**Compact electric linear module, size 100**

**Who needs it, and why**
Builders of assembly and test machines need a short powered slide for pick-and-place, testing and light pressing, at stations without compressed air. They replace single units in running machines, so bolt patterns and plugs are fixed. We expect to build 400 a year.

**Performance**
- Stroke 80 mm, adjustable down to 50 mm or less
- Payload 6 kg lying, 4 kg upright
- Rated force 104 N, speed 800 mm/s
- 80 mm in 0.25 s with 6 kg, lying
- End positions repeat within 0.02 mm
- Static loads: 3,880 N down on the slide above its guide; 600 N down at the tool face, slide fully out
- Both ends set from the rear with hand tools; speed set by hand for each direction, without a computer

**Limits**
- With the slide in, panel plugs included: 450 mm long, 110 mm wide, 80 mm high
- Mass 8 kg
- 24 V DC, 40 W on average
- 5 to 55 °C, IP20

**Must fit**
- Base: two rows 80 mm apart, pitch 40 mm; M6 screws from above, or M8 from below with 12 mm centring sleeves
- One side: M5 on 34 x 25 mm, 8 mm sleeves
- Other side: standard C-slots for two 4 mm magnetic switches
- Slide top: M5 on 20 x 60 mm, 10 mm sleeves 30 mm apart
- Tool face (width x height): M6 on 80 x 40, M5 on 60 x 40, M4 on 45 x 15, and M5 screws from behind on 34 x 25 mm
- M12 T-coded power plug; M8 signal plug with one 24 V input for each direction

**Maker**
An automation-components firm with its own machining, grinding, electronics and fitting shops. Its suppliers cover castings, forgings, profiles, sheet metal, stampings, mouldings, gears, windings, heat treatment and coatings.

**Design reasoning**

**What the stroke asks of the drive**

I allow 2 kg for everything that moves, so 6 kg of payload makes 8 kg. At 104 N it accelerates at 104 / 8 = 13 m/s² and reaches 0.8 m/s in 25 mm. Speeding up and braking take 0.12 s and the remaining 31 mm takes 0.04 s. The ideal stroke is therefore 0.16 s against 0.25 s allowed. Upright with 4 kg, the weight of 6 kg takes 59 N and leaves 45 N for lifting.

**Screw or linear motor**

A ball screw of 10 mm lead would turn at 4,800 rev/min and have to reach that in two and a half turns. A small servo rotor of 0.05 kg cm² behind it acts like another 2 kg on the slide. Every contact with an end stop would also pass through the thread. A linear motor has neither problem, and it can press against a stop at standstill.

Either half of the motor could move. The wound core weighs about 1.5 kg and needs a flexing cable. The 24 magnets weigh 0.24 kg and need none. The magnets move, glued under a steel slide that also closes their magnetic circuit.

**Nine teeth under twelve poles**

The magnets lie at a pitch of 13 mm and the teeth at 17.33 mm. The magnet row is 310.5 mm long and covers all nine teeth and the position sensors at both ends of travel. Tooth tips stand 0.7 mm below the magnets.

I estimate 17.8 N per ampere, so 104 N takes just under 5.9 A at the crest. A phase is three coils of 54 turns, about 18 m of 1 mm wire, or 0.4 ohm. Standing heat is 1.5 x 5.9² x 0.4 = 21 W cold. At 0.8 m/s the phase needs about 12.3 V of the 13.9 V that a 24 V bridge gives. A hot winding eats into that margin.

The core is 80 laminations of 0.5 mm, which is 32,000 a year and justifies a stamping tool. The teeth have no shoes, so ready-wound coils drop on. Three steel bars in T-slots take six M4 screws from under the housing.

**A guide that adds no width**

Two recirculating carriages of size 12 are 27 mm wide each. Beside 40 mm magnets and between 14 mm walls they come to 122 mm, over the limit of 110. Crossed rollers run in grooves ground straight into the slide's edges, with 1.2 mm between slide and rail.

The iron core pulls the slide down with an estimated 1.1 kN. With 3,880 N on top, 26 rollers share 4,980 N at 45 degrees, or 271 N each. On 2.5 mm of flank that gives about 1,300 MPa. With 600 N at the tool face and the slide out, the front rollers see about 1,400 MPa. Hardened roller contacts take 4,000 MPa at rest.

Slide and rails are 100Cr6: milled soft, induction hardened at the raceways, then ground. The near rail bears on a fixed shoulder. Twelve set screws press the far one inward for preload. Cages can creep at these accelerations, so each bought cage carries a pinion between a rack in the slide and one in the rail.

**A housing shaped by the bolt pattern**

The base holes lie 40 mm from the centre line. With 14 mm walls the outside is 97 mm wide and the channel 69 mm, enough for the 58 mm potted stator. Inner ledges 6 mm thick carry the rails. The switch slots start at x = 190, behind the last base hole, because the two would nearly meet in the wall.

Cut from solid, the housing would start as 6.1 kg of aluminium, and over half its section would become chips. At 400 a year, about 1.1 tonnes of profile, an extruded 6063 channel is worth its die. It is then milled on four sides and at both ends.

Fully out, the slide would leave 98.5 x 67 mm of the channel open behind it. A lid milled from 4 mm aluminium plate closes this, held by four M4 screws. It starts 8 mm behind the tail block, and the slide runs under it with 1 mm to spare. At 90 mm of stroke, parts on the slide's rear hole pattern must end less than 6 mm behind the last screws' centres. With the return stop turned in for 80 mm, that grows to 16 mm.

**Two stops, both reached from the rear**

Sensors alone would leave the end position to the magnets and the controller. Metal stops fix it. Both are M10 x 1 studs.

The return stop sits in the rear cover and meets a hardened striker on the slide's tail block. The outward stop rides in an arm of that block and meets a steel dog put through the far wall. With the slide home, the outward stud ends 1 mm inside the cover's rear face, in a window that lets the keys in. The window is 11.5 mm wide, which clears the stud by 0.75 mm a side; 14 mm would also let a 12.5 mm probe in.

Fully open, the stops give 90 mm. They turn in by 18 and 28 mm, which leaves 44 mm. Cover and tail block are 7075-T6, since their threads take the blows. A threaded bush beside each stud clamps it.

**Electronics that come out without touching the guide**

The drive board lies flat behind the stator, screwed on from below. It slides out to the rear once lid, cover, lead clip and tail block are off, so the preload stays as set. Two ten-step switches on its edge meet turned dials in the side panel. A soft pad takes the transistors' heat to the floor.

All leads are fixed. The seven to the cover have enough slack for it to stand 35 mm off while they are plugged in, and a P-clip then holds them down. Magnets, cages, plugs, switches and light pipes are bought.

**Order of assembly**

The potted stator is wider than the opening between the ledges, so it goes in from the front. Drive board, sensor board and shield follow. Slide, cages and rails are joined outside and let down as one unit by jack screws, against the magnets' pull. Then come the rail screws and preload, dog, tail block, cover, lid and front plate.

**Check against the brief**

- Stroke: met, 90 mm down to 44 mm.
- Payload, 104 N and 800 mm/s: to be tested, since they rest on an estimated force constant and a voltage margin that shrinks when hot.
- 80 mm in 0.25 s: 0.16 s worked without friction; to be tested.
- Repeatability of 0.02 mm: to be tested.
- Static loads: roller contacts hold by calculation; the whole guide is to be tested.
- Hand setting: met. The outward stop is reached with the slide home.
- Size: 393.5 x 97 x 75.5 mm over the lid's screw heads and with the return stop fully open, without the brake called for below; to be checked with it.
- Mass: about 7.3 kg by calculation against 8 kg, also without the brake; to be confirmed on the scales with it fitted.
- 24 V and 40 W: steady pressing takes 21 W of copper loss cold plus 1.4 W of logic. Keeping the brake released adds to that, so the sum is to be checked with a hot winding. Pressing at full speed briefly draws over 100 W. The average over a fast cycle is to be tested.
- 5 to 55 °C: winding temperature to be tested. From 20 to 55 °C the aluminium housing grows about 0.03 mm more than the steel guide across the 67 mm between its shoulders, which slackens the rollers. The preload has to be worked out for both ends of the range.
- IP20: by its dimensions the module keeps a 12.5 mm probe out. The key window is 11.5 mm wide. With the slide out, the lid leaves 8 mm behind the tail block and 11 mm above the ledges, and at the front the potted stator leaves 5.5 mm to each wall. To be tried with the probe.
- Bolt patterns, slots and plugs: met in size and place. Buyers have yet to say whether their parts on the slide's rear pattern keep within the 16 mm that the lid leaves at 80 mm of stroke; if not, the lid must be redrawn.
- Volume: the processes suit 400 a year.

One weak spot can't stay. Nothing holds an upright slide without motor power: while the logic supply lasts, the shorted windings let 4 kg sink at an estimated 0.12 m/s. Before release the slide needs a spring-applied brake, tested to catch and hold it upright with 4 kg when motor power fails; its room, mass and current have to be worked out. The model lacks the brake.

Three others stay open. Braking energy needs a chopper outside the module; if the buyers' machines have none, which is still to be asked, it must be supplied with the module. The outward stop sits 25 mm off centre and 19.5 mm below the rollers, so its blows twist the guide. What that does to the rollers and the end position must be calculated, and the stop moved nearer the guide if it is too much. The guide has no seals, and its magnets attract steel chips: it needs wipers, which aren't in the model yet.

design.py (build123d, millimetres) builds the pieces and their assembly, and ends with product, the parts list, where each made piece names the folder of its shop programs. Its other words: bodies: what moves as one, the first standing still; joins: how the copies of a body hold; joints: a tree, each at 0 in the pose drawn; after: joints that move first; holds_by: the pair that keeps a setting, or hand, or load; stops: copies that meet at the end of a range; couples: gears, screws, belts and cables; cables: drawn only; order: each copy with the way it comes from, and how far; show: about six seconds of the product at work; stands: false if it is held, hung or bolted down; mounted: what a wall, door or bench holds; comes_out: pulls right out; in_place: wound, tied or threaded where it sits; carries: the load of its use; yearly: how many are made in a year; spec: the ratings, loads, sizes and flows of such a product; drives: what moves each axis; tools: tool points with their payload; tolerances: datums, sizes and fits that matter, by piece. Part 1 of 2:

FILE: design.py
"""Compact electric linear module, size 100: a steel slide on crossed rollers, driven by a linear motor between two stops.

x runs from the housing's front face to its rear, z up from its foot; the control panel is on the -y side.
"""

from dataclasses import dataclass
from math import acos, cos, degrees, pi, radians, sqrt, tan

from build123d import *


# ---------------------------------------------------------------- holes

PITCH = {3: 0.5, 4: 0.7, 5: 0.8, 6: 1, 8: 1.25}
DRILL_POINT = 140
PRESS, SLIP = 0.02, 0.04  # a reamed hole under or over its ground pin


@dataclass(frozen=True)
class HoleSize:
    """d to depth, tapped if it has a pitch; seat is a counterbore (diameter, depth), lead the chamfer at its mouth."""

    d: float
    depth: float
    pitch: float = 0
    through: bool = False
    seat: tuple = ()
    lead: float = 0.3
    reamed: bool = False
    centring: bool = False  # the seat is H7, for a centring sleeve

    @property
    def core(self):
        return round(self.d - self.pitch + 0.001, 1) if self.pitch else self.d

    @property
    def drilled(self):
        return self.depth if self.through else self.depth + 3 * self.pitch


def tapped(d, depth, **more):
    return HoleSize(d, depth, PITCH[d], **more)


# Turns that point a hole's mouth, or a screw's head, out of each side.
TOP, BOTTOM, NEAR, FAR, FRONT, REAR = (0, 0, 0), (180, 0, 0), (90, 0, 0), (-90, 0, 0), (0, -90, 0), (0, 90, 0)
SIDES = (-1, 1)
ON_BASE = (Align.CENTER, Align.CENTER, Align.MIN)
HANGING = (Align.CENTER, Align.CENTER, Align.MAX)

# ---------------------------------------------------------------- housing and cover

STROKE = 90
LENGTH, WIDTH, HEIGHT, COVER_T = 346, 97, 67.5, 10
SIDE_Y, END_X = WIDTH / 2, LENGTH + COVER_T
WALL, FLOOR, FLOOR_SPLAY, INNER_R = 14, 14, 5, 1
ROOM_Y = SIDE_Y - WALL
TOP_CHAMFER, FOOT_CHAMFER, COVER_CHAMFER = 2, 0.8, 1.2
VEE_Z, VEE_DEPTH = 57.5, 1.8
SHOULDER_Y, SEAT_Z, SHOULDER_LEAD = 33.5, 56.5, 0.4
LEDGE_Y, LEDGE_Z, LEDGE_CHAMFER, LEDGE_SPLAY = 24.5, 50.5, 2, 3

RECESS_X, RECESS_Z, RECESS_W, RECESS_DEPTH, RECESS_SLOPE = 106.5, 25.5, 26, 1.5, 30
RECESS_Y = -SIDE_Y + RECESS_DEPTH
RECESS_FLOOR_W = RECESS_W - 2 * RECESS_DEPTH / tan(radians(RECESS_SLOPE))
FLUTE_W, FLUTE_DEPTH, FLUTE_PITCH, FLUTE_R = 3, 0.4, 6.2, 31.5
FLUTE_ZS = [RECESS_Z + k * FLUTE_PITCH for k in (-1, 0, 1)]
FLUTE_RUNS = [(172, 280), (336, END_X + 10)]

PANEL_X, PANEL_L, PANEL_W, PANEL_R, PANEL_T = 308, 41, 20.2, 2, 0.8
POCKET_DEPTH, POCKET_PLAY, FILM_T = 0.5, 0.15, 0.5
PANEL_Y = RECESS_Y + POCKET_DEPTH
DIAL_SPAN, DIAL_Z, LAMP_PITCH, LAMP_Z = 20.4, 23.2, 5, 22.1
DIAL_SPOTS = [(PANEL_X + s * DIAL_SPAN / 2, PANEL_Y, DIAL_Z) for s in SIDES]
LAMP_XS = [PANEL_X + s * LAMP_PITCH / 2 for s in SIDES]
LAMP_SPOTS = [(LAMP_XS[0], PANEL_Y, LAMP_Z + LAMP_PITCH), *((x, PANEL_Y, LAMP_Z) for x in LAMP_XS)]
DIAL_HOLE = HoleSize(4, -PANEL_Y - ROOM_Y, through=True, seat=(6.5, 3.2), lead=0)
LAMP_HOLE = HoleSize(3.1, -PANEL_Y - ROOM_Y, through=True, lead=0.2)
BADGE_X, BADGE_L, BADGE_W = 130, 65, 16.5
SMALL_BADGE_AT, SMALL_BADGE_L, SMALL_BADGE_W = (312, 44), 41, 12
RATING_AT, RATING_L, RATING_W, RATING_R = (303, 12), 58, 16, 2

# Two standard C-slots for 4 mm magnetic switches, which slide in from the rear and jack themselves against the lips.
GROOVE_X, GROOVE_ZS, GROOVE_D, GROOVE_MOUTH, GROOVE_DEPTH = 190, (25.5, 31.5), 4.4, 3.2, 4.4
GROOVE_Y = SIDE_Y - GROOVE_DEPTH + GROOVE_D / 2
GROOVE_FLANK = 20  # in the housing the lips' undersides are straight, at the lean of the ball mill that undercuts them
GROOVE_ENTRY = HoleSize(4.8, GROOVE_DEPTH, lead=0)

# Mounting face: M6 screws from above, M8 screws and 12 mm centring sleeves from below.
MOUNT_Y, MOUNT_XS = 40, [15 + 40 * k for k in range(5)]
MOUNT_THREAD = tapped(8, 23.4, seat=(12, 3.4), centring=True)
MOUNT_BORE = HoleSize(MOUNT_THREAD.core, 42, seat=(11, 14))
MOUNT_TOPS = [(x, s * MOUNT_Y, HEIGHT) for s in SIDES for x in MOUNT_XS]
MOUNT_FEET = [(x, y, 0) for x, y, _ in MOUNT_TOPS]
ACCESSORY = tapped(4, 7)
ACCESSORY_SPOTS = [(x, s * MOUNT_Y, HEIGHT) for s in SIDES for x in (197, 253, 277, 333)]

# Side face: M5 on 34 x 25 with two 8 mm centring sleeves, the pattern of the front plate's through holes.
CROSS_L, CROSS_W, CROSS_X, CROSS_Z = 34, 25, 37.5, 25
SIDE_THREAD = tapped(5, 10)
SIDE_CENTRING = HoleSize(0, 0, seat=(8, 2.7), centring=True)
SIDE_THREADS = [(CROSS_X + k * CROSS_L, -SIDE_Y, CROSS_Z + s * CROSS_W / 2) for k in (0, 1) for s in SIDES]
SIDE_SEATS = [(CROSS_X + k * CROSS_L, -SIDE_Y, CROSS_Z) for k in (0, 1)]
BRACKET_THREAD = tapped(5, 8)
BRACKET_SPOTS = [(x, SIDE_Y, z) for x, z in ((45, 39), (74, 39), (108, 39), (108, 10), (74, 10))]

COVER_SCREWS = [(s * 41, z) for s in SIDES for z in (8, 50)]
COVER_THREAD = tapped(5, 13)
COVER_BORE = HoleSize(5.5, COVER_T, through=True, seat=(9.5, 5.2))
COVER_DOWEL_D, COVER_DOWEL_L, COVER_DOWELS = 4, 10, [(s * MOUNT_Y, 20) for s in SIDES]
COVER_DOWEL_SEAT = HoleSize(COVER_DOWEL_D - PRESS, 8, reamed=True)
COVER_DOWEL_HOLE = HoleSize(COVER_DOWEL_D + SLIP, 6.5, reamed=True)
COVER_SLOT_L, COVER_SLOT_DEPTH = 5.5, 5  # the second dowel only clocks the cover
COVER_ACCESSORY = [(COVER_T / 2, s * (MOUNT_Y - 1), HEIGHT) for s in SIDES]
WINDOW_Y, WINDOW_L, WINDOW_W, WINDOW_CHAMFER = 20, 26, 11.5, 0.6  # too narrow for a 12.5 mm probe
POWER_AT, CONTROL_AT = (-21, 20), (-1, 17.5)
POWER_THREAD = HoleSize(16, COVER_T, 1.5, through=True)
CONTROL_THREAD = HoleSize(8, COVER_T, 0.5, through=True)

# ---------------------------------------------------------------- guide

OUT = 95.5  # the slide's front end, ahead of the housing
SLIDE_L, SLIDE_W, SLIDE_T, SLIDE_TOP, EDGE = 325, 42, 14, 68.5, 0.4
SLIDE_Z, TAIL_X = SLIDE_TOP - SLIDE_T, SLIDE_L - OUT
ROLLER_D, ROLLER_L, ROLLER_PITCH, ROLLER_Z = 4.5, 4.4, 6.5, 62  # a size 4 crossed-roller cage
GUIDE_GAP = 1.2
ROLLER_Y = SLIDE_W / 2 + GUIDE_GAP / 2
APEX = ROLLER_D / sqrt(2)
ROOT_W, ROOT_DEPTH = 1.6, 4.65  # the slot at each raceway's root, from the rollers' line; its floor is ground with the raceway
RAIL_L, RAIL_H, RAIL_BACK, RAIL_SCREW_Y = 235, HEIGHT - SEAT_Z, SHOULDER_Y - ROLLER_Y, 29.5
RAIL_SCREW_XS = [7.5 + 20 * k for k in range(12)]
RAIL_BORE = HoleSize(3.6, RAIL_H, through=True, seat=(6.2, 3), lead=0.15)
RAIL_BORES = [(x - RAIL_L / 2, RAIL_SCREW_Y - ROLLER_Y, HEIGHT - ROLLER_Z) for x in RAIL_SCREW_XS]
RAIL_THREAD = tapped(3, SEAT_Z - LEDGE_Z, through=True, lead=0.2)
RAIL_THREADS = [(x, s * RAIL_SCREW_Y, SEAT_Z) for s in SIDES for x in RAIL_SCREW_XS]
PRELOAD_L, PRELOAD_ROOM = 12, 0.15  # the near rail bears on its shoulder; the far one has room to be set
PRELOAD_THREAD = tapped(4, SIDE_Y - SHOULDER_Y, through=True, lead=0.2)
PRELOAD_SPOTS = [(5 + 20 * k, SIDE_Y, ROLLER_Z + 0.3) for k in range(12)]

# Slide top: M5 on 20 x 60 with 10 mm centring sleeves, three times.
TABLE_XS, TABLE_L, TABLE_W, TABLE_SEAT_SPAN = (45, 135, 225), 60, 20, 30
TABLE_THREAD = tapped(5, 9)
TABLE_SEAT = HoleSize(0, 0, seat=(10, 5), centring=True)
TABLE_THREADS = [(x + a * TABLE_L / 2, s * TABLE_W / 2, SLIDE_T) for x in TABLE_XS for a in SIDES for s in SIDES]
TABLE_SEATS = [(x + a * TABLE_SEAT_SPAN / 2, 0, SLIDE_T) for x in TABLE_XS for a in SIDES]
END_SCREW_Y = 12.5
END_THREAD = tapped(5, 7)
END_DOWEL_D, END_DOWEL_L, END_DOWEL_Z = 3, 10, 57.5
END_SLOT_L, END_SLOT_W, END_SLOT_DEPTH = 7.5, END_DOWEL_D + SLIP, 5  # the dowel only centres the plate; its shelf sets the height
SHELF_SCREWS = [(5, s * 6.5) for s in SIDES]
SHELF_THREAD = tapped(4, 7)

# The lid closes the channel behind the slide, whose rear end runs in its relief. It lies on the housing's top and uses its M4 threads.
LID_X, LID_W, LID_T, LID_R = 255.5, 90, 4, 2
LID_L, LID_RELIEF_W, LID_RELIEF = LENGTH - LID_X, SLIDE_W + 4, SLIDE_TOP + 1 - HEIGHT
LID_BORE = HoleSize(4.5, LID_T, through=True, lead=0.2)
LID_SCREWS = [spot for spot in ACCESSORY_SPOTS if spot[0] > LID_X]

# The bought cages have cage control: a pinion in each runs between a rack in the slide and one in the rail
# The racks' tips lie behind the raceways' apex, where the rollers' corners don't reach.
MODULE, TEETH, PRESSURE_ANGLE, BACKLASH = 0.3, 24, 20, 0.04
PINION_R, TOOTH_PITCH = MODULE * TEETH / 2, pi * MODULE
PINION_X, PINION_T, PINION_BORE, PIN_D, PIN_L = 42, 1.2, 1.24, 1.2, 4
RACK_L, RACK_T, RACK_GAPS, RACK_SHIFT = 58, 1.5, 61, 25 * TOOTH_PITCH  # in mesh with both stops backed out, too
RACK_GLUE = 0.03
RACK_H = ROOT_DEPTH - RACK_GLUE - PINION_R + MODULE
CAGE_X, CAGE_L, CAGE_H, CAGE_FIN, CAGE_RIDGE, CAGE_W = 2, 184, 10, 0.8, 2.85, 4.6  # between the rails over all the travel
CAGE_PLAY, CAGE_GEAR_SLOT = 0.06, (2 * (PINION_R + MODULE) + 0.8, PINION_T + 0.3)
ROLLER_XS = [PINION_X - 10 - ROLLER_PITCH * k for k in reversed(range(5))] + [PINION_X + 10 + ROLLER_PITCH * k for k in range(21)]
ROLLER_TURNS = [(45 + 90 * (k % 2), 0, 0) for k in range(len(ROLLER_XS))]

# ---------------------------------------------------------------- front plate, from its back face

PLATE_T, PLATE_W, PLATE_Z, PLATE_TOP, PLATE_CORNER = 16, 93.2, 7, 68, 0.8
KEYWAY_W, KEYWAY_DEPTH = 12, 1.5  # for the 12 x 2 centring key
SHELF_L, SHELF_T, SHELF_W, SHELF_CHAMFER = 11.5, 6, 40, 2
PLATE_CROSS_Z = 25


def plate_pattern(span, *heights, x=-PLATE_T):
    return [(x, s * span / 2, z) for s in SIDES for z in heights]


# Tool face: M6 on 40 x 80, M5 on 40 x 60, M4 on 15 x 45 and M5 from behind on 25 x 34, with their centring seats.
PLATE_FRONT_HOLES = [
    (tapped(6, PLATE_T, through=True, seat=(12, 3.4), centring=True, lead=0), plate_pattern(80, 20.5, 60.5)),
    (tapped(5, PLATE_T, through=True, seat=(10, 3.4), centring=True, lead=0), plate_pattern(60, 15, 55)),
    (tapped(4, 11, seat=(8, 2.7), centring=True, lead=0.15), plate_pattern(45, 32, 47, 62)),
    (HoleSize(0, 0, seat=(8, 2.7), centring=True, lead=0.15), plate_pattern(CROSS_L, PLATE_CROSS_Z)),
    (HoleSize(5.5, PLATE_T, through=True, lead=0.15), plate_pattern(CROSS_L, PLATE_CROSS_Z - CROSS_W / 2, PLATE_CROSS_Z + CROSS_W / 2)),
    (HoleSize(5.5, PLATE_T, through=True, seat=(9.8, 5.7), lead=0.15), plate_pattern(2 * END_SCREW_Y, ROLLER_Z)),
    (HoleSize(5, 8, reamed=True), [(KEYWAY_DEPTH - PLATE_T, 0, z) for z in (12.5, 47)]),
    (HoleSize(2, 10, lead=0), [(KEYWAY_DEPTH - PLATE_T, 0, END_DOWEL_Z)]),
]
PLATE_HEAD_SEAT = HoleSize(0, 0, seat=(9, 5.5), lead=0)
PLATE_HEAD_SPOTS = plate_pattern(CROSS_L, PLATE_CROSS_Z + CROSS_W / 2, x=0)
PLATE_NOTCH_SPOTS = plate_pattern(CROSS_L, PLATE_CROSS_Z - CROSS_W / 2, x=0)
PLATE_DOWEL_SEAT = HoleSize(END_DOWEL_D - PRESS, 6.5, reamed=True)
PLATE_SIDE_THREAD, PLATE_SIDE_X, PLATE_SIDE_ZS = tapped(4, 7), -4, (28, 41, 54)
SHELF_BORE = HoleSize(4.5, SHELF_T, through=True, lead=0)

# ---------------------------------------------------------------- stops

TAIL_L, TAIL_TOP, TAIL_KNEE_Z, TAIL_R = 18, 68.3, 53, 3.2
ARM_Y, ARM_HEEL_Y, ARM_Z, ARM_TOP, ARM_CHAMFER = 33.5, 6, 35.5, 49.7, 2.4
FINGER_Y, FINGER_Z, FINGER_CHAMFER = 25, 26.2, 1.5  # hangs from the arm and holds the switching magnet beside the C-slots
# Two M6 of class 12.9, low in the slide's end and tightened to 14 N m, bear 14 kN on the outward stop.
TAIL_SCREW_Y, TAIL_SCREW_Z = 13.5, 59
TAIL_BORE, TAIL_SCREW_THREAD = HoleSize(6.6, TAIL_L, through=True, seat=(11, 7)), tapped(6, 10.5)
STOP_D, STOP_PITCH, STOP_L, STOP_KEY, STOP_KEY_DEPTH, STOP_TURNS = 10, 1, 32, 6, 6, 18
ROD_L, ROD_TURNS = 38, 28  # with the slide home, the outward rod ends inside the cover's window
STOP_CHAMFER, STOP_FACE_CENTRE, STOP_KEY_PLAY = 0.8, 1.5, 0.06
RETURN_Z, OUTWARD_Y, OUTWARD_Z, OUTWARD_REACH = 59.5, 25, 42.5, 2.5
STRIKER_Z, STRIKER_D, STRIKER_HEAD_D, STRIKER_HEAD_T = 58, 6, 10, 2.5
STRIKER_SHANK_L, STRIKER_PILOT_D, STRIKER_PILOT = TAIL_L - 1, 4, 4.5
STRIKER_SEAT = HoleSize(STRIKER_D - PRESS, TAIL_L, through=True, reamed=True)
STRIKER_PILOT_HOLE = HoleSize(STRIKER_PILOT_D + SLIP, 6, reamed=True)
RETURN_X = TAIL_X + TAIL_L + STRIKER_HEAD_T + STROKE
OUTWARD_X = TAIL_X - OUTWARD_REACH
BUSH_D, BUSH_T, BUSH_OFFSET, BUSH_DRAW, BUSH_HEEL = 11.8, 4.2, 10, 0.3, 2.2
BUSH_SEAT = (BUSH_D + 0.2, BUSH_T + BUSH_DRAW)
BUSH_THREAD = tapped(5, BUSH_T + BUSH_DRAW, through=True, lead=0.2)
# Magnetised along the stroke, it gives over 4 mT in both C-slots
SWITCH_MAGNET_D, SWITCH_MAGNET_L, SWITCH_MAGNET_AT = 6, 12, ((FINGER_Y + ARM_Y) / 2, 30.5)
SWITCH_MAGNET_SEAT = HoleSize(0, 0, seat=(SWITCH_MAGNET_D + 0.1, SWITCH_MAGNET_L), lead=0.2)
DOG_L, DOG_W, DOG_T, DOG_R, DOG_SCREW_SPAN = 38, 15, 4, 3, 23
DOG_NOSE_D, DOG_PLAY, DOG_NOSE_Y, DOG_FLAT, DOG_FLAT_L = 12, 0.05, 20.5, 5, 12
DOG_X, DOG_Y = OUTWARD_X - DOG_FLAT, SIDE_Y - DOG_T
DOG_SEAT = HoleSize(DOG_NOSE_D, DOG_Y - ROOM_Y + LEDGE_SPLAY, through=True, reamed=True, lead=0.4)
DOG_THREAD = tapped(5, DOG_Y - ROOM_Y, through=True)
DOG_SCREWS = [(DOG_X + s * DOG_SCREW_SPAN / 2, DOG_Y, OUTWARD_Z) for s in SIDES]
DOG_BORE = HoleSize(5.5, DOG_T, through=True, lead=2.85)

# ---------------------------------------------------------------- motor: nine teeth under twelve poles

POLE_PITCH, MAGNET_W, MAGNET_T, MAGNET_L, MAGNET_X, POLES = 13, 11.5, 3, 40, 18.5, 24
AIR_GAP = 0.7
CORE_X, CORE_W, TAB_H, SHEET_T = 11.5, 40, 9, 0.5
SHEETS = round(CORE_W / SHEET_T)
YOKE_X, YOKE_END, YOKE_H, CORE_R = 17, 175.5, 12, 0.3  # from the core's front end
TOOTH_W, TOOTH_H, SLOT_PITCH = 7, SLIDE_Z - MAGNET_T - AIR_GAP - FLOOR, 4 * POLE_PITCH / 3
TOOTH_XS = [27 + k * SLOT_PITCH for k in range(9)]
BAR_W, BAR_T, BAR_Z, BAR_PLAY, BAR_NECK, BAR_SCREW_Y, BAR_XS = 8, 5, 2, 0.2, 4.6, 12, TOOTH_XS[1::3]
CORE_BORE = HoleSize(4.5, FLOOR, through=True, seat=(8, 4.5))
CORE_SCREWS = [(CORE_X + x, s * BAR_SCREW_Y, 0) for x in BAR_XS for s in SIDES]
INSULATOR_T, INSULATOR_H, INSULATOR_BORE, DRAFT = 0.85, 11.3, (TOOTH_W + 0.5, CORE_W + 0.7), 0.5
FLANGE_L, FLANGE_W, FLANGE_R = 50, 16.8, 4.5
COIL_Z, COIL_H = FLOOR + YOKE_H + INSULATOR_T, 2 * (INSULATOR_H - INSULATOR_T)
COIL_XS, COIL_BUILD, COIL_INNER = [CORE_X + x for x in TOOTH_XS], 3.6, [side + 2 * INSULATOR_T + 0.2 for side in INSULATOR_BORE]
COIL_Y = COIL_INNER[1] / 2 + COIL_BUILD
POT_L, POT_W, POT_H, POT_R, POT_STEP_L, POT_STEP_H = 178.5, 58, 35.5, 2.5, 14.5, 19
POT_LIFT = 0.4  # only the core stands on the milled bed
LEAD_D, LINK_D, SENSE_D = 1.5, 1, 1.2
LEAD_Y, LEAD_ZS = -COIL_Y - LEAD_D / 2, (34, 31.5, 29)
LINK_Y = COIL_Y + LINK_D / 2
LINKS = [(k, k + 3, 29 + 2 * k) for k in range(6)] + [(0, 1, 43), (1, 2, 45)]  # coil, coil, height: the phases, then the star
THERMISTOR_AT, THERMISTOR_D, THERMISTOR_L = (COIL_XS[7], 23, FLOOR + YOKE_H - 1.1), 2.2, 5

# ---------------------------------------------------------------- electronics

BOARD_X, BOARD_L, BOARD_W, BOARD_T, BOARD_EAR_L, BOARD_EAR_W, BOARD_R = 218, 94, 64, 1.6, 12, 11, 1
SPACER_H, POST_H, POST_FLATS, BOARD_HOLE = 4, 12, 5.5, 3.2
BOARD_Z = FLOOR + SPACER_H
BOARD_TOP = BOARD_Z + BOARD_T
BOARD_POSTS = [(5, -9), (5, 14), (78, -19), (89, 20)]
GAP_PAD_X, GAP_PAD_Y, GAP_PAD_L, GAP_PAD_W = 33, -17, 40, 22
SHIELD_X, SHIELD_L, SHIELD_T, SHIELD_LIP, SHIELD_BEND_R, SHIELD_HOLE = 215, 99, 1, 4.5, 1, 3.4
SHIELD_W = BOARD_W / 2 + FINGER_Y - 1  # the tail block's finger runs beside its far edge
SHIELD_Y = (SHIELD_W - BOARD_W) / 2
SHIELD_Z = BOARD_TOP + POST_H
HALL_X, HALL_L, HALL_W, HALL_POST_Y, HALL_POST_H = 202, 20, 32, 11, 25
HALL_Z = FLOOR + HALL_POST_H
# Both boards are screwed on from below, so that they come out to the rear while the guide stays as it is set.
FLOOR_BORE = HoleSize(3.4, FLOOR, through=True, seat=(6.2, 8.5))
BOARD_SCREWS, HALL_SCREWS = [(BOARD_X + x, y, 0) for x, y in BOARD_POSTS], [(HALL_X, s * HALL_POST_Y, 0) for s in SIDES]
LOOP_TOP, LOOP_R = 47, 5
# A P-clip holds the slack of the cover's leads down on the floor, out of the tail block's way
CLIP_X, CLIP_Y, CLIP_D, CLIP_W, CLIP_T, CLIP_REACH, BIGHT_R = 332.5, 27, 4.8, 6, 1, 12, 6
CLIP_Z, CLIP_SCREW_Y = FLOOR + CLIP_T + CLIP_D / 2, CLIP_Y - CLIP_REACH
CLIP_THREAD = tapped(3, FLOOR, through=True, seat=FLOOR_BORE.seat)


@dataclass(frozen=True)
class Connector:
    """A keyed wire-to-board pair. row: the pins behind the header's mouth; reach: the plug ahead of it."""

    pitch: float
    rim: float
    depth: float
    height: float
    row: float
    pin: float
    hole: float
    reach: float

    def width(self, poles):
        return (poles - 1) * self.pitch + 2 * self.rim

    def ways(self, poles):
        return [(k - (poles - 1) / 2) * self.pitch for k in range(poles)]


MICRO_FIT = Connector(3, 3.3, 9.9, 4.6, 8.92, 0.64, 1.02, 8)  # Micro-Fit 3.0, 8.5 A
JST_PH = Connector(2, 1.95, 7.6, 4.8, 6.25, 0.5, 0.75, 2.5)  # JST PH, 2 A
PEG_D, PEG_X, PEG_SPAN, PLUG_GRIP = 3, 4.6, 4.7, 0.02
# kind, poles, x and y of the mouth on the board, the way it faces
HEADERS = {
    "Power": (MICRO_FIT, 4, BOARD_L, -10, 1),
    "Control": (JST_PH, 3, BOARD_L, 6, 1),
    "Motor": (MICRO_FIT, 3, 0, -21, -1),
    "Hall": (JST_PH, 4, 0, 2.5, -1),
    "Thermistor": (JST_PH, 2, 0, 23, -1),
}
GRID, LEG_D, LEG_HOLE, LEG_L = 2.54, 0.5, 0.9, 3
SWITCH_W, SWITCH_DEPTH, ROTOR_D, ROTOR_L = 7.2, 6, 4.6, 3.5
SWITCH_LEGS = [(-GRID, 2), (0, 2), (GRID, 2), (-GRID / 2, 2 + GRID), (GRID / 2, 2 + GRID)]
LAMP_W, LAMP_DEPTH, LAMP_D = 4.6, 6.5, 3
LAMP_LEGS = [[(s * GRID / 2, 2.5 + level * GRID) for s in SIDES] for level in (0, 1)]
DIAL_D, DIAL_COLLAR_D, DIAL_COLLAR_T, DIAL_SHANK_D, DIAL_SHANK_L = 4.4, 6, 3, 3.2, 14
DIAL_TONGUE_D, DIAL_TONGUE_L, DIAL_FLAT, DIAL_SLOT_W, DIAL_SLOT_DEPTH = 2.6, 2.3, 0.7, 1, 0.6
DIAL_PROUD, DIAL_FLOAT = 0.2, 0.1
TICKS, TICK_FROM, TICK_TO, FIRST_TICK_TO, TICK_W, TICK_DEPTH = 10, 2.9, 3.9, 4.9, 0.15, 0.3
PIPE_L = 15


@dataclass(frozen=True)
class PanelPlug:
    """A round male plug to IEC 61076-2: mating thread, its length, the collar under it, the hexagon, and pins 1 to 4."""

    thread: float
    barrel: float
    collar: tuple
    hexagon: tuple
    tail: HoleSize
    pins: tuple


# Seen from the cable, the M12's pins run 1-2-3-4 anticlockwise from its rib; the M8's run 1-2-4-3 clockwise, 2 and 4 the close pair.
POWER_PLUG = PanelPlug(12, 10, (16, 2), (20, 3), POWER_THREAD, ((2, -2), (2, 2), (-2, 2), (-2, -2)))
CONTROL_PLUG = PanelPlug(8, 8, (8, 2), (11, 3), CONTROL_THREAD, ((0.5, -1.7), (-1.45, -1.1), (0.5, 1.7), (-1.45, 1.1)))
PIN_TAIL_L = 2


# ---------------------------------------------------------------- features


def on(side, points):
    return [Location(point, side) for point in points]


class Drilled(BasePartObject):
    """A hole of the given size, into -z of each location."""

    def __init__(self, size):
        mouth = (size.seat[0] if size.seat else size.d) / 2
        outline = [(0, 0), (mouth + size.lead, 0)] + [(mouth, -size.lead)] * bool(size.lead)
        if size.seat:
            outline += [(mouth, -size.seat[1]), (size.d / 2, -size.seat[1])]
        if size.d:
            outline += [(size.d / 2, -size.depth)]
            if size.drilled > size.depth:
                outline += [(size.core / 2, -size.depth), (size.core / 2, -size.drilled)]
            outline += [(0, -size.drilled - (0 if size.through else size.core / 2 / tan(radians(DRILL_POINT / 2))))]
        super().__init__(Solid.revolve(Face(Wire.make_polygon([(r, 0, z) for r, z in outline])), 360, Axis.Z), mode=Mode.SUBTRACT)


def drill(size, side, points):
    with Locations(*on(side, points)):
        Drilled(size)


def both_sides(half):
    """A closed outline from its +y half, which runs upward."""
    return half + [(-y, z) for y, z in reversed(half)]


def side_plane(y):
    """Sketch x and y are the module's x and z; the normal points to -y."""
    return Plane.XZ.offset(-y)


OUTER_HALF = [(SIDE_Y - FOOT_CHAMFER, 0), (SIDE_Y, FOOT_CHAMFER), (SIDE_Y, HEIGHT - TOP_CHAMFER), (SIDE_Y - TOP_CHAMFER, HEIGHT)]
CHANNEL_HALF = [
    (ROOM_Y - FLOOR_SPLAY, FLOOR), (ROOM_Y, FLOOR + FLOOR_SPLAY),
    (ROOM_Y, LEDGE_Z - LEDGE_SPLAY), (ROOM_Y - LEDGE_SPLAY, LEDGE_Z),
    (LEDGE_Y + LEDGE_CHAMFER, LEDGE_Z), (LEDGE_Y, LEDGE_Z + LEDGE_CHAMFER),
    (LEDGE_Y, SEAT_Z), (SHOULDER_Y, SEAT_Z), (SHOULDER_Y, HEIGHT),
]


def channel_section():
    with BuildSketch(Plane.YZ) as section:
        Polygon(*both_sides(CHANNEL_HALF), align=None)
        fillet([v for v in section.vertices() if v.Y < LEDGE_Z + 1], INNER_R)
    return section.sketch


def c_slot_section(flank):
    """About the middle of its round, with the mouth toward +x."""
    lip = sqrt(GROOVE_D**2 - GROOVE_MOUTH**2) / 2
    with BuildSketch() as section:
        Circle(GROOVE_D / 2)
        if flank:
            edge = [(lip - run, GROOVE_MOUTH / 2 + run * tan(radians(flank))) for run in (0, GROOVE_D)]
            Polygon(*edge, *[(x, -y) for x, y in reversed(edge)], align=None, mode=Mode.INTERSECT)
        Rectangle(GROOVE_DEPTH, GROOVE_MOUTH, align=(Align.MIN, Align.CENTER))
    return section.sketch


def cut_side_grooves(x0, flank=0):
    """The vees, the recess with its flutes and the two C-slots, which run on from the housing through the cover."""
    with BuildSketch(Plane.YZ, mode=Mode.PRIVATE) as vees:
        with Locations(*[(s * SIDE_Y, VEE_Z) for s in SIDES]):
            RegularPolygon(VEE_DEPTH, 4)
    extrude(vees.sketch, amount=END_X - x0, mode=Mode.SUBTRACT)
    run = 2 * (END_X - RECESS_X)
    outlines = []
    for y, width in ((-SIDE_Y, RECESS_W), (RECESS_Y, RECESS_FLOOR_W)):
        with BuildSketch(side_plane(y), mode=Mode.PRIVATE) as outline:
            with Locations((END_X - x0, RECESS_Z)):
                SlotCenterToCenter(run, width)
        outlines.append(outline.sketch)
    loft(outlines, ruled=True, mode=Mode.SUBTRACT)
    with BuildSketch(*[Plane.XY.offset(z) for z in FLUTE_ZS], mode=Mode.PRIVATE) as flutes:
        for start, end in FLUTE_RUNS:
            with Locations(((start + end) / 2 - x0, RECESS_Y + FLUTE_DEPTH - FLUTE_R)):
                SlotCenterToCenter(end - start, 2 * FLUTE_R)
    for face in flutes.sketch.faces():
        extrude(face, amount=FLUTE_W / 2, both=True, mode=Mode.SUBTRACT)
    with BuildSketch(Plane.YZ.offset(GROOVE_X - x0), mode=Mode.PRIVATE) as grooves:
        with Locations(*[(GROOVE_Y, z) for z in GROOVE_ZS]):
            add(c_slot_section(flank))
    extrude(grooves.sketch, amount=END_X - GROOVE_X + 1, mode=Mode.SUBTRACT)


def raceway_section():
    """The greased room between two raceways, about the rollers' line: a square on its corner, with a slot at each root."""
    with BuildSketch() as section:
        Rectangle(ROLLER_D, ROLLER_D, rotation=45)
        Rectangle(2 * ROOT_DEPTH, ROOT_W)
    return section.sketch


# ---------------------------------------------------------------- frame


def make_housing():
    with BuildPart() as housing:
        with BuildSketch(Plane.YZ):
            Polygon(*both_sides(OUTER_HALF), align=None)
        extrude(amount=LENGTH)
        extrude(channel_section(), amount=LENGTH, dir=(1, 0, 0), mode=Mode.SUBTRACT)
        with Locations((0, SHOULDER_Y, SEAT_Z)):
            Box(LENGTH, PRELOAD_ROOM, RAIL_H, align=Align.MIN, mode=Mode.SUBTRACT)
        with BuildSketch(Plane.YZ):  # leads the rails in between the shoulders
            with Locations((-SHOULDER_Y, HEIGHT), (SHOULDER_Y + PRELOAD_ROOM, HEIGHT)):
                RegularPolygon(SHOULDER_LEAD, 4)
        extrude(amount=LENGTH, mode=Mode.SUBTRACT)
        cut_side_grooves(0, GROOVE_FLANK)
        with BuildSketch(side_plane(RECESS_Y)):
            with Locations((PANEL_X, RECESS_Z)):
                RectangleRounded(PANEL_L + 2 * POCKET_PLAY, PANEL_W + 2 * POCKET_PLAY, PANEL_R + POCKET_PLAY)
        extrude(amount=-POCKET_DEPTH, mode=Mode.SUBTRACT)
        with BuildSketch(side_plane(SIDE_Y)):
            with Locations(SMALL_BADGE_AT):
                SlotOverall(SMALL_BADGE_L + 2 * POCKET_PLAY, SMALL_BADGE_W + 2 * POCKET_PLAY)
            with Locations(RATING_AT):
                RectangleRounded(RATING_L + 2 * POCKET_PLAY, RATING_W + 2 * POCKET_PLAY, RATING_R + POCKET_PLAY)
        extrude(amount=POCKET_DEPTH, mode=Mode.SUBTRACT)
        with BuildSketch(side_plane(SIDE_Y)):
            with Locations((DOG_X, OUTWARD_Z)):
                RectangleRounded(DOG_L + 2 * POCKET_PLAY, DOG_W + 2 * POCKET_PLAY, DOG_R + POCKET_PLAY)
        extrude(amount=DOG_T, mode=Mode.SUBTRACT)
        drill(MOUNT_THREAD, BOTTOM, MOUNT_FEET)
        drill(CORE_BORE, BOTTOM, CORE_SCREWS)
        drill(FLOOR_BORE, BOTTOM, BOARD_SCREWS + HALL_SCREWS)
        drill(CLIP_THREAD, BOTTOM, [(CLIP_X, CLIP_SCREW_Y, 0)])
        drill(MOUNT_BORE, TOP, MOUNT_TOPS)
        drill(ACCESSORY, TOP, ACCESSORY_SPOTS)
        drill(RAIL_THREAD, TOP, RAIL_THREADS)
        drill(SIDE_THREAD, NEAR, SIDE_THREADS)
        drill(SIDE_CENTRING, NEAR, SIDE_SEATS)
        drill(DIAL_HOLE, NEAR, DIAL_SPOTS)
        drill(LAMP_HOLE, NEAR, LAMP_SPOTS)
        drill(PRELOAD_THREAD, FAR, PRELOAD_SPOTS)
        drill(BRACKET_THREAD, FAR, BRACKET_SPOTS)
        drill(GROOVE_ENTRY, FAR, [(GROOVE_X, SIDE_Y, z) for z in GROOVE_ZS])
        drill(DOG_SEAT, FAR, [(DOG_X, DOG_Y, OUTWARD_Z)])
        drill(DOG_THREAD, FAR, DOG_SCREWS)
        drill(COVER_THREAD, REAR, [(LENGTH, y, z) for y, z in COVER_SCREWS])
        drill(COVER_DOWEL_SEAT, REAR, [(LENGTH, y, z) for y, z in COVER_DOWELS])
    return housing.part


def stop_thread(length):
    return HoleSize(STOP_D, length, STOP_PITCH, through=True)


def clamp_bore(length):
    return HoleSize(5.5, length, through=True, seat=BUSH_SEAT, lead=0.2)


STOP_MOUTH = HoleSize(STOP_D, STOP_PITCH, through=True)


def make_rear_cover():
    with BuildPart() as cover:
        with BuildSketch(Plane.YZ):
            Polygon(*both_sides(OUTER_HALF), align=None)
        extrude(amount=COVER_T)
        chamfer(cover.faces().sort_by(Axis.X)[-1].edges(), COVER_CHAMFER)
        with BuildSketch(Plane.YZ):  # lets the keys through to the outward stop and its clamp
            with Locations((WINDOW_Y, OUTWARD_Z)):
                SlotOverall(WINDOW_L, WINDOW_W)
        extrude(amount=COVER_T, mode=Mode.SUBTRACT)
        chamfer(cover.faces().sort_by(Axis.X)[-1].inner_wires()[0].edges(), WINDOW_CHAMFER)
        cut_side_grooves(LENGTH)
        drill(COVER_BORE, REAR, [(COVER_T, y, z) for y, z in COVER_SCREWS])
        drill(stop_thread(COVER_T), FRONT, [(0, 0, RETURN_Z)])
        drill(STOP_MOUTH, REAR, [(COVER_T, 0, RETURN_Z)])
        drill(clamp_bore(COVER_T), FRONT, [(0, -BUSH_OFFSET, RETURN_Z)])
        drill(POWER_THREAD, REAR, [(COVER_T, *POWER_AT)])
        drill(CONTROL_THREAD, REAR, [(COVER_T, *CONTROL_AT)])
        drill(ACCESSORY, TOP, COVER_ACCESSORY)
        drill(COVER_DOWEL_HOLE, FRONT, [(0, *COVER_DOWELS[0])])
        with BuildSketch(Plane.YZ):
            with Locations(COVER_DOWELS[1]):
                SlotOverall(COVER_SLOT_L, COVER_DOWEL_HOLE.d)
        extrude(amount=COVER_SLOT_DEPTH, mode=Mode.SUBTRACT)
    return cover.part


def make_lid():
    """From the middle of its lower front edge."""
    with BuildPart() as lid:
        with BuildSketch():
            with Locations((LID_L / 2, 0)):
                RectangleRounded(LID_L, LID_W, LID_R)
        extrude(amount=LID_T)
        Box(LID_L, LID_RELIEF_W, LID_RELIEF, align=(Align.MIN, Align.CENTER, Align.MIN), mode=Mode.SUBTRACT)
        drill(LID_BORE, TOP, [(x - LID_X, y, LID_T) for x, y, _ in LID_SCREWS])
    return lid.part


def make_rail():
    """About the middle of the rollers' line, with its back toward +y."""
    with BuildPart() as rail:
        with BuildSketch(Plane.YZ) as section:
            with Locations((GUIDE_GAP / 2, SEAT_Z - ROLLER_Z)):
                Rectangle(RAIL_BACK - GUIDE_GAP / 2, RAIL_H, align=Align.MIN)
            chamfer(section.vertices().group_by(Axis.Y)[0], EDGE)
            add(raceway_section(), mode=Mode.SUBTRACT)
        extrude(amount=RAIL_L / 2, both=True)
        drill(RAIL_BORE, TOP, RAIL_BORES)
    return rail.part


def make_stop_dog():
    """Goes through the far wall once the slide is in; its plate lies on z = 0 and its nose hangs below."""
    nose_l = DOG_Y - DOG_NOSE_Y
    with BuildPart() as dog:
        with BuildSketch():
            RectangleRounded(DOG_L, DOG_W, DOG_R)
        extrude(amount=DOG_T)
        Cylinder((DOG_NOSE_D - DOG_PLAY) / 2, nose_l, align=HANGING)
        chamfer(dog.edges().sort_by(Axis.Z)[0], EDGE)
        with Locations((DOG_FLAT, 0, -nose_l)):
            Box(DOG_NOSE_D, DOG_NOSE_D, DOG_FLAT_L, align=(Align.MIN, Align.CENTER, Align.MIN), mode=Mode.SUBTRACT)
        drill(DOG_BORE, TOP, [(s * DOG_SCREW_SPAN / 2, 0, DOG_T) for s in SIDES])
    return dog.part


# ---------------------------------------------------------------- slide


def make_slide():
    """From the middle of its lower front edge. It is also the magnets' return path."""
    with BuildPart() as slide:
        with BuildSketch(Plane.YZ) as section:
            Rectangle(SLIDE_W, SLIDE_T, align=(Align.CENTER, Align.MIN))
            chamfer(section.vertices(), EDGE)
            with Locations(*[(s * ROLLER_Y, ROLLER_Z - SLIDE_Z) for s in SIDES]):
                add(raceway_section(), mode=Mode.SUBTRACT)
        extrude(amount=SLIDE_L)
        drill(TABLE_THREAD, TOP, TABLE_THREADS)
        drill(TABLE_SEAT, TOP, TABLE_SEATS)
        drill(SHELF_THREAD, BOTTOM, [(x, y, 0) for x, y in SHELF_SCREWS])
        with BuildSketch():
            SlotOverall(2 * END_SLOT_L, END_SLOT_W)
        extrude(amount=END_SLOT_DEPTH, mode=Mode.SUBTRACT)
        drill(END_THREAD, FRONT, [(0, s * END_SCREW_Y, ROLLER_Z - SLIDE_Z) for s in SIDES])
        drill(TAIL_SCREW_THREAD, REAR, [(SLIDE_L, s * TAIL_SCREW_Y, TAIL_SCREW_Z - SLIDE_Z) for s in SIDES])
        drill(STRIKER_PILOT_HOLE, REAR, [(SLIDE_L, 0, STRIKER_Z - SLIDE_Z)])
    return slide.part


def plate_outline():
    with BuildSketch(Plane.YZ) as outline:
        with Locations((0, PLATE_Z)):
            Rectangle(PLATE_W, PLATE_TOP - PLATE_Z, align=(Align.CENTER, Align.MIN))
        chamfer(outline.vertices(), PLATE_CORNER)
    return outline.sketch


def make_front_plate():
    with BuildPart() as plate:
        extrude(plate_outline(), amount=-PLATE_T)
        with Locations((-PLATE_T, 0, 0)):
            Box(2 * KEYWAY_DEPTH, KEYWAY_W, 2 * SLIDE_TOP, mode=Mode.SUBTRACT)
        with Locations((0, 0, SLIDE_Z)):  # the shelf on which the slide's end lies
            Box(SHELF_L, SHELF_W, SHELF_T, align=(Align.MIN, Align.CENTER, Align.MAX))
        chamfer(plate.faces().sort_by(Axis.X)[-1].edges().sort_by(Axis.Z)[0], SHELF_CHAMFER)
        for size, points in PLATE_FRONT_HOLES:
            drill(size, FRONT, points)
        drill(PLATE_HEAD_SEAT, REAR, PLATE_HEAD_SPOTS)
        with BuildSketch(Plane.YZ):  # the lower screw seats open downward
            with Locations(*[(y, 0) for _, y, _ in PLATE_NOTCH_SPOTS]):
                SlotCenterToCenter(2 * PLATE_NOTCH_SPOTS[0][2], PLATE_HEAD_SEAT.seat[0], rotation=90)
        extrude(amount=-PLATE_HEAD_SEAT.seat[1], mode=Mode.SUBTRACT)
        drill(PLATE_DOWEL_SEAT, REAR, [(0, 0, END_DOWEL_Z)])
        drill(SHELF_BORE, TOP, [(x, y, SLIDE_Z) for x, y in SHELF_SCREWS])
        for s, side in zip(SIDES, (NEAR, FAR)):
            drill(PLATE_SIDE_THREAD, side, [(PLATE_SIDE_X, s * PLATE_W / 2, z) for z in PLATE_SIDE_ZS])
    return plate.part


def tail_outline(corner=TAIL_R):
    half = SLIDE_W / 2
    with BuildSketch(Plane.YZ) as outline:
        Polygon(
            (-half, TAIL_TOP), (-half, TAIL_KNEE_Z), (ARM_HEEL_Y, ARM_Z), (FINGER_Y, ARM_Z), (FINGER_Y, FINGER_Z), (ARM_Y, FINGER_Z),
            (ARM_Y, ARM_TOP - ARM_CHAMFER), (ARM_Y - ARM_CHAMFER, ARM_TOP), (half, ARM_TOP), (half, TAIL_TOP), align=None,
        )
        chamfer(outline.vertices().group_by(Axis.Y)[0], FINGER_CHAMFER)
        if corner:
            fillet([outline.vertices().sort_by_distance(inside)[0] for inside in ((half, ARM_TOP), (FINGER_Y, ARM_Z))], corner)
    return outline.sketch


def make_tail_block():
    """Its arm reaches under the far ledge and carries the outward stop; being aluminium, it doesn't shunt the switching magnet."""
    with BuildPart() as block:
        extrude(tail_outline(), amount=TAIL_L)
        drill(TAIL_BORE, REAR, [(TAIL_L, s * TAIL_SCREW_Y, TAIL_SCREW_Z) for s in SIDES])
        drill(STRIKER_SEAT, REAR, [(TAIL_L, 0, STRIKER_Z)])
        drill(stop_thread(TAIL_L), FRONT, [(0, OUTWARD_Y, OUTWARD_Z)])
        drill(STOP_MOUTH, REAR, [(TAIL_L, OUTWARD_Y, OUTWARD_Z)])
        drill(clamp_bore(TAIL_L), FRONT, [(0, OUTWARD_Y - BUSH_OFFSET, OUTWARD_Z)])
        drill(SWITCH_MAGNET_SEAT, REAR, [(TAIL_L, *SWITCH_MAGNET_AT)])
    return block.part


def make_striker():
    """Its head meets the return stop; its shank is pressed through the tail block and pilots it in the slide."""
    with BuildPart() as striker:
        Cylinder(STRIKER_D / 2, STRIKER_SHANK_L, align=HANGING)
        chamfer(striker.edges().sort_by(Axis.Z)[0], EDGE)
        Cylinder(STRIKER_PILOT_D / 2, TAIL_L + STRIKER_PILOT, align=HANGING)
        Cylinder(STRIKER_HEAD_D / 2, STRIKER_HEAD_T, align=ON_BASE)
        chamfer([striker.edges().filter_by(GeomType.CIRCLE).sort_by(Axis.Z)[k] for k in (0, -1)], EDGE)
    return striker.part


def stop_stud(length):
    """M10 x 1 all along, with its striking face on z = 0."""
    with BuildPart() as stop:
        Cylinder(STOP_D / 2, length, align=ON_BASE)
        chamfer(stop.edges().filter_by(GeomType.CIRCLE), STOP_CHAMFER)
        Cone(STOP_FACE_CENTRE / 2, 0, STOP_FACE_CENTRE / 2, align=ON_BASE, mode=Mode.SUBTRACT)
        drill(HoleSize(STOP_KEY, STOP_KEY_DEPTH + 2, lead=0), TOP, [(0, 0, length)])
        with BuildSketch(Plane.XY.offset(length)):
            RegularPolygon((STOP_KEY + STOP_KEY_PLAY) / 2, 6, major_radius=False)
        extrude(amount=-STOP_KEY_DEPTH, mode=Mode.SUBTRACT)
    return stop.part


def make_stop_screw():
    return stop_stud(STOP_L)


def make_stop_rod():
    return stop_stud(ROD_L)


def make_clamp_bush():
    """The bite in its rim is tapped M10 x 1, in phase with the thread beside its seat.

    It lies on the struck side. Its screw, from the rear, tips it about the heel, and the bite draws the stop
    rearward onto the flanks that take the blows, as a jam nut would.
    """
    with BuildPart() as bush:
        with BuildSketch():
            Circle(BUSH_D / 2)
            with Locations((0, BUSH_OFFSET)):
                Circle(STOP_D / 2, mode=Mode.SUBTRACT)
        extrude(amount=-BUSH_T - BUSH_DRAW)
        with Locations((0, BUSH_HEEL - BUSH_D / 2, -BUSH_T)):
            Box(BUSH_D, BUSH_D, BUSH_DRAW, align=(Align.CENTER, Align.MIN, Align.MAX), mode=Mode.SUBTRACT)
        drill(BUSH_THREAD, TOP, [(0, 0, 0)])
    return bush.part


# ---------------------------------------------------------------- roller cages, bought with their rollers, pinions and racks


def make_cage():
    """From its front end on the rollers' line: a fin in the gap, and a ridge in each raceway between the rollers.

    The pockets lean at 45 degrees in turn. Their hollow walls hold each roller's flank, and the fin laps over both its ends.
    """
    pinion = PINION_X - CAGE_X
    with BuildPart() as cage:
        with BuildSketch(Plane.YZ):
            RegularPolygon(CAGE_RIDGE, 4)
            Rectangle(CAGE_W, CAGE_H, mode=Mode.INTERSECT)
            Rectangle(CAGE_FIN, CAGE_H)
        extrude(amount=CAGE_L)
        with Locations(*[Location((x - CAGE_X, 0, 0), turn) for x, turn in zip(ROLLER_XS, ROLLER_TURNS)]):
            Cylinder((ROLLER_D + CAGE_PLAY) / 2, ROLLER_L + CAGE_PLAY, mode=Mode.SUBTRACT)
        with BuildSketch(Plane.XZ):
            with Locations((pinion, 0)):
                Rectangle(*CAGE_GEAR_SLOT)
            with Locations(*[(pinion, s * (CAGE_H + PIN_L) / 2) for s in SIDES]):
                Rectangle(2.5 * PIN_D, CAGE_H)
        extrude(amount=CAGE_W, both=True, mode=Mode.SUBTRACT)
        with Locations((pinion, 0, 0)):
            Hole(PIN_D / 2)
    return cage.part


def make_pinion():
    """Involute teeth, one of them on +x."""
    base_r, tip_r, root_r = PINION_R * cos(radians(PRESSURE_ANGLE)), PINION_R + MODULE, PINION_R - 1.25 * MODULE

    def flank(r, tooth, side):
        turn = acos(min(base_r / r, 1))
        half = (TOOTH_PITCH / 2 - BACKLASH) / (2 * PINION_R) + tan(radians(PRESSURE_ANGLE)) - radians(PRESSURE_ANGLE) - tan(turn) + turn
        return Vector(r, 0).rotate(Axis.Z, 360 * tooth / TEETH + side * degrees(half))

    with BuildPart() as pinion:
        with BuildSketch():
            with BuildLine():
                for k in range(TEETH):
                    ThreePointArc(*[flank(r, k, -1) for r in (root_r, PINION_R, tip_r)])
                    Line(flank(tip_r, k, -1), flank(tip_r, k, 1))
                    ThreePointArc(*[flank(r, k, 1) for r in (tip_r, PINION_R, root_r)])
                    Line(flank(root_r, k, 1), flank(root_r, k + 1, -1))
            make_face()
            Circle(PINION_BORE / 2, mode=Mode.SUBTRACT)
        extrude(amount=PINION_T / 2, both=True)
    return pinion.part


def make_rack():
    """About the middle of its pitch line, where a gap lies; the teeth point to +y."""
    lean, gap = tan(radians(PRESSURE_ANGLE)), TOOTH_PITCH / 2 + BACKLASH
    with BuildPart() as rack:
        with BuildSketch():
            with Locations((0, MODULE)):
                Rectangle(RACK_L, RACK_H, align=(Align.CENTER, Align.MAX))
            with GridLocations(TOOTH_PITCH, 0, RACK_GAPS, 1):
                Polygon(*both_sides([(gap / 2 + y * lean, y) for y in (-1.25 * MODULE, MODULE)]), align=None, mode=Mode.SUBTRACT)
        extrude(amount=RACK_T / 2, both=True)
    return rack.part


# ---------------------------------------------------------------- stator


def core_outline():
    with BuildSketch() as outline:
        Rectangle(YOKE_END, TAB_H, align=Align.MIN)
        with Locations((YOKE_X, 0)):
            Rectangle(YOKE_END - YOKE_X, YOKE_H, align=Align.MIN)
        with Locations(*[(x, 0) for x in TOOTH_XS]):
            Rectangle(TOOTH_W, TOOTH_H, align=(Align.CENTER, Align.MIN))
        with Locations(*[(x, BAR_Z) for x in BAR_XS]):
            Rectangle(BAR_W + 2 * BAR_PLAY, BAR_T + BAR_PLAY, align=(Align.CENTER, Align.MIN), mode=Mode.SUBTRACT)
            Rectangle(BAR_NECK, 2 * BAR_T, mode=Mode.SUBTRACT)
        fillet(outline.vertices(), CORE_R)
    return outline.sketch


def make_lamination():
    """Coated with bonding varnish. Its tab shows at the stator's front; its T-slots take the core bars."""
    with BuildPart() as sheet:
        extrude(core_outline(), amount=SHEET_T)
    return sheet.part


BAR_THREAD = tapped(4, BAR_T, through=True, lead=0.2)


def make_core_bar():
    with BuildPart() as bar:
        Box(BAR_W, CORE_W, BAR_T, align=ON_BASE)
        drill(BAR_THREAD, BOTTOM, [(0, s * BAR_SCREW_Y, 0) for s in SIDES])
    return bar.part


def make_tooth_insulator():
    """Half a bobbin: two of them, mouth to mouth, sheathe a tooth."""
    with BuildPart() as insulator:
        with BuildSketch():
            RectangleRounded(*[side + 2 * INSULATOR_T for side in INSULATOR_BORE], INSULATOR_T)
        extrude(amount=INSULATOR_H, taper=DRAFT)
        with BuildSketch():
            RectangleRounded(FLANGE_W, FLANGE_L, FLANGE_R)
        extrude(amount=INSULATOR_T)
        with BuildSketch():
            Rectangle(*INSULATOR_BORE)
        extrude(amount=INSULATOR_H, taper=DRAFT, mode=Mode.SUBTRACT)
    return insulator.part


def make_coil():
    """Three layers of eighteen turns, wound on a mandrel and baked."""
    with BuildPart() as coil:
        with BuildSketch():
            RectangleRounded(COIL_INNER[0] + 2 * COIL_BUILD, 2 * COIL_Y, INSULATOR_T + COIL_BUILD)
            RectangleRounded(*COIL_INNER, INSULATOR_T, mode=Mode.SUBTRACT)
        extrude(amount=COIL_H)
    return coil.part


# For the three phase leads and the thermistor's, to the stator's rear: x, y, z and diameter.
LEAD_WAYS = [(x, LEAD_Y, z, LEAD_D + 0.4) for x, z in zip(COIL_XS[6:], LEAD_ZS)] + [(*THERMISTOR_AT, THERMISTOR_D + 0.4)]

def make_potting():
    """Vacuum cast round the wound core in a split, reusable mould, whose silicone lining shuts on the tab and the leads.

    The core's foot is sealed in a recess of the mould's base, where three keys fill the T-slots' necks. Six waxed M4 plugs
    on the housing's hole pattern hold the core down, set the bars in place and keep their threads free.
    """
    # The resin also soaks the windings and fills the slots between them
    with BuildPart() as resin:
        for x, height in ((0, POT_STEP_H), (POT_STEP_L, POT_H)):
            with BuildSketch(Plane.XY.offset(POT_LIFT)):
                with Locations((x, 0)):
                    RectangleRounded(POT_L - x, POT_W, POT_R, align=(Align.MIN, Align.CENTER))
            extrude(amount=height - POT_LIFT, taper=DRAFT)
        extrude(Plane.XZ * core_outline(), amount=CORE_W / 2, both=True, mode=Mode.SUBTRACT)
        with Locations(*[(x, 0, BAR_Z) for x in BAR_XS]):
            Box(BAR_W, CORE_W, BAR_T, align=ON_BASE, mode=Mode.SUBTRACT)
            Box(BAR_NECK + 2 * CORE_R, POT_W + 1, BAR_Z, align=HANGING, mode=Mode.SUBTRACT)
            with GridLocations(0, 2 * BAR_SCREW_Y, 1, 2):
                Cylinder(BAR_THREAD.d / 2, BAR_T + 1, align=ON_BASE, mode=Mode.SUBTRACT)
        with BuildSketch(Plane.XY.offset(YOKE_H)):
            with Locations(*[(x, 0) for x in TOOTH_XS]):
                RectangleRounded(FLANGE_W, FLANGE_L, FLANGE_R)
            with Locations((TOOTH_XS[4], 0)):
                Rectangle(8 * SLOT_PITCH, COIL_INNER[1])
        extrude(amount=2 * INSULATOR_H, mode=Mode.SUBTRACT)
        for x, y, z, d in LEAD_WAYS:
            with Locations(Location((x - CORE_X - THERMISTOR_L, y, z - FLOOR), REAR)):
                Cylinder(d / 2, POT_L, align=ON_BASE, mode=Mode.SUBTRACT)
        for first, second, z in LINKS:
            with Locations(Location(((TOOTH_XS[first] + TOOTH_XS[second]) / 2, LINK_Y, z - FLOOR), REAR)):
                Cylinder(LINK_D / 2 + 0.2, (second - first) * SLOT_PITCH + 2, mode=Mode.SUBTRACT)
    return resin.part


# ---------------------------------------------------------------- boards, shield and panel


def header_pins(kind, poles, x, y, way):
    return [(x - way * kind.row, y + way * across) for across in kind.ways(poles)]


def header_pegs(kind, poles, x, y, way):
    spots = [] if kind is JST_PH else [0] if poles == 3 else [s * PEG_SPAN / 2 for s in SIDES]
    return [(x - way * PEG_X, y + across) for across in spots]


def edge_legs(x, legs):
    """The legs of a part that stands at the board's panel edge."""
    return [(x - BOARD_X + along, -BOARD_W / 2 + inward) for along, inward in legs]


HALL_HEADER_PINS = [(0, across) for across in JST_PH.ways(4)]


def drive_board_outline():
    with BuildSketch() as outline:
        Rectangle(BOARD_L, BOARD_W, align=(Align.MIN, Align.CENTER))
        with Locations((0, -BOARD_W / 2)):  # the ear carries the second speed switch
            Rectangle(BOARD_L + BOARD_EAR_L, BOARD_EAR_W, align=Align.MIN)
        fillet(outline.vertices(), BOARD_R)
    return outline.sketch


def make_drive_board():
    legs = [spot for x, _, _ in DIAL_SPOTS for spot in edge_legs(x, SWITCH_LEGS)]
    legs += edge_legs(LAMP_XS[0], LAMP_LEGS[0] + LAMP_LEGS[1]) + edge_legs(LAMP_XS[1], LAMP_LEGS[0])
    with BuildPart() as board:
        extrude(drive_board_outline(), amount=BOARD_T)
        with Locations(*BOARD_POSTS):
            Hole(BOARD_HOLE / 2)
        with Locations(*legs):
            Hole(LEG_HOLE / 2)
        for header in HEADERS.values():
            with Locations(*header_pins(*header)):
                Hole(header[0].hole / 2)
        with Locations(*[peg for header in HEADERS.values() for peg in header_pegs(*header)]):
            Hole(PEG_D / 2)
    return board.part


def hall_board_outline():
    with BuildSketch() as outline:
        RectangleRounded(HALL_L, HALL_W, BOARD_R)
    return outline.sketch


def make_hall_board():
    """Two linear Hall sensors, half a pole apart, read the drive magnets from below."""
    with BuildPart() as board:
        extrude(hall_board_outline(), amount=BOARD_T)
        with GridLocations(0, 2 * HALL_POST_Y, 1, 2):
            Hole(BOARD_HOLE / 2)
        with Locations(*HALL_HEADER_PINS):
            Hole(JST_PH.hole / 2)
    return board.part


SHIELD_HOLES = [(BOARD_X + x - SHIELD_X, y - SHIELD_Y) for x, y in BOARD_POSTS]


def make_shield():
    """Keeps fingers and swarf off the drive board; from the middle of its front end, on its underside."""
    with BuildPart() as shield:
        with BuildSketch(Plane.XZ) as section:
            for inset, mode in ((0, Mode.ADD), (SHIELD_T, Mode.SUBTRACT)):
                with Locations((SHIELD_L / 2, SHIELD_T - inset)):
                    RectangleRounded(SHIELD_L - 2 * inset, 4 * SHIELD_LIP, SHIELD_BEND_R + SHIELD_T - inset, align=(Align.CENTER, Align.MAX), mode=mode)
            with Locations((0, SHIELD_T)):
                Rectangle(SHIELD_L, SHIELD_LIP, align=(Align.MIN, Align.MAX), mode=Mode.INTERSECT)
        extrude(amount=SHIELD_W / 2, both=True)
        with Locations(*SHIELD_HOLES):
            Hole(SHIELD_HOLE / 2)
    return shield.part


PANEL_DIALS = [(x - PANEL_X, z - RECESS_Z) for x, _, z in DIAL_SPOTS]
PANEL_LAMPS = [(x - PANEL_X, z - RECESS_Z) for x, _, z in LAMP_SPOTS]
PANEL_DIAL_D, PANEL_LAMP_D = DIAL_D + 0.4, LAMP_D + 0.3


def make_control_panel():
    with BuildPart() as panel:
        with BuildSketch():
            RectangleRounded(PANEL_L, PANEL_W, PANEL_R)
            with Locations(*PANEL_DIALS):
                Circle(PANEL_DIAL_D / 2, mode=Mode.SUBTRACT)
            with Locations(*PANEL_LAMPS):
                Circle(PANEL_LAMP_D / 2, mode=Mode.SUBTRACT)
        extrude(amount=PANEL_T)
        with BuildSketch(Plane.XY.offset(PANEL_T)):
            with Locations(*PANEL_DIALS), PolarLocations((TICK_FROM + TICK_TO) / 2, TICKS):
                Rectangle(TICK_TO - TICK_FROM, TICK_W)
            with Locations(*[(x - TICK_FROM, y) for x, y in PANEL_DIALS]):  # the slowest step
                Rectangle(FIRST_TICK_TO - TICK_FROM, TICK_W, align=(Align.MAX, Align.CENTER))
        extrude(amount=-TICK_DEPTH, mode=Mode.SUBTRACT)
    return panel.part
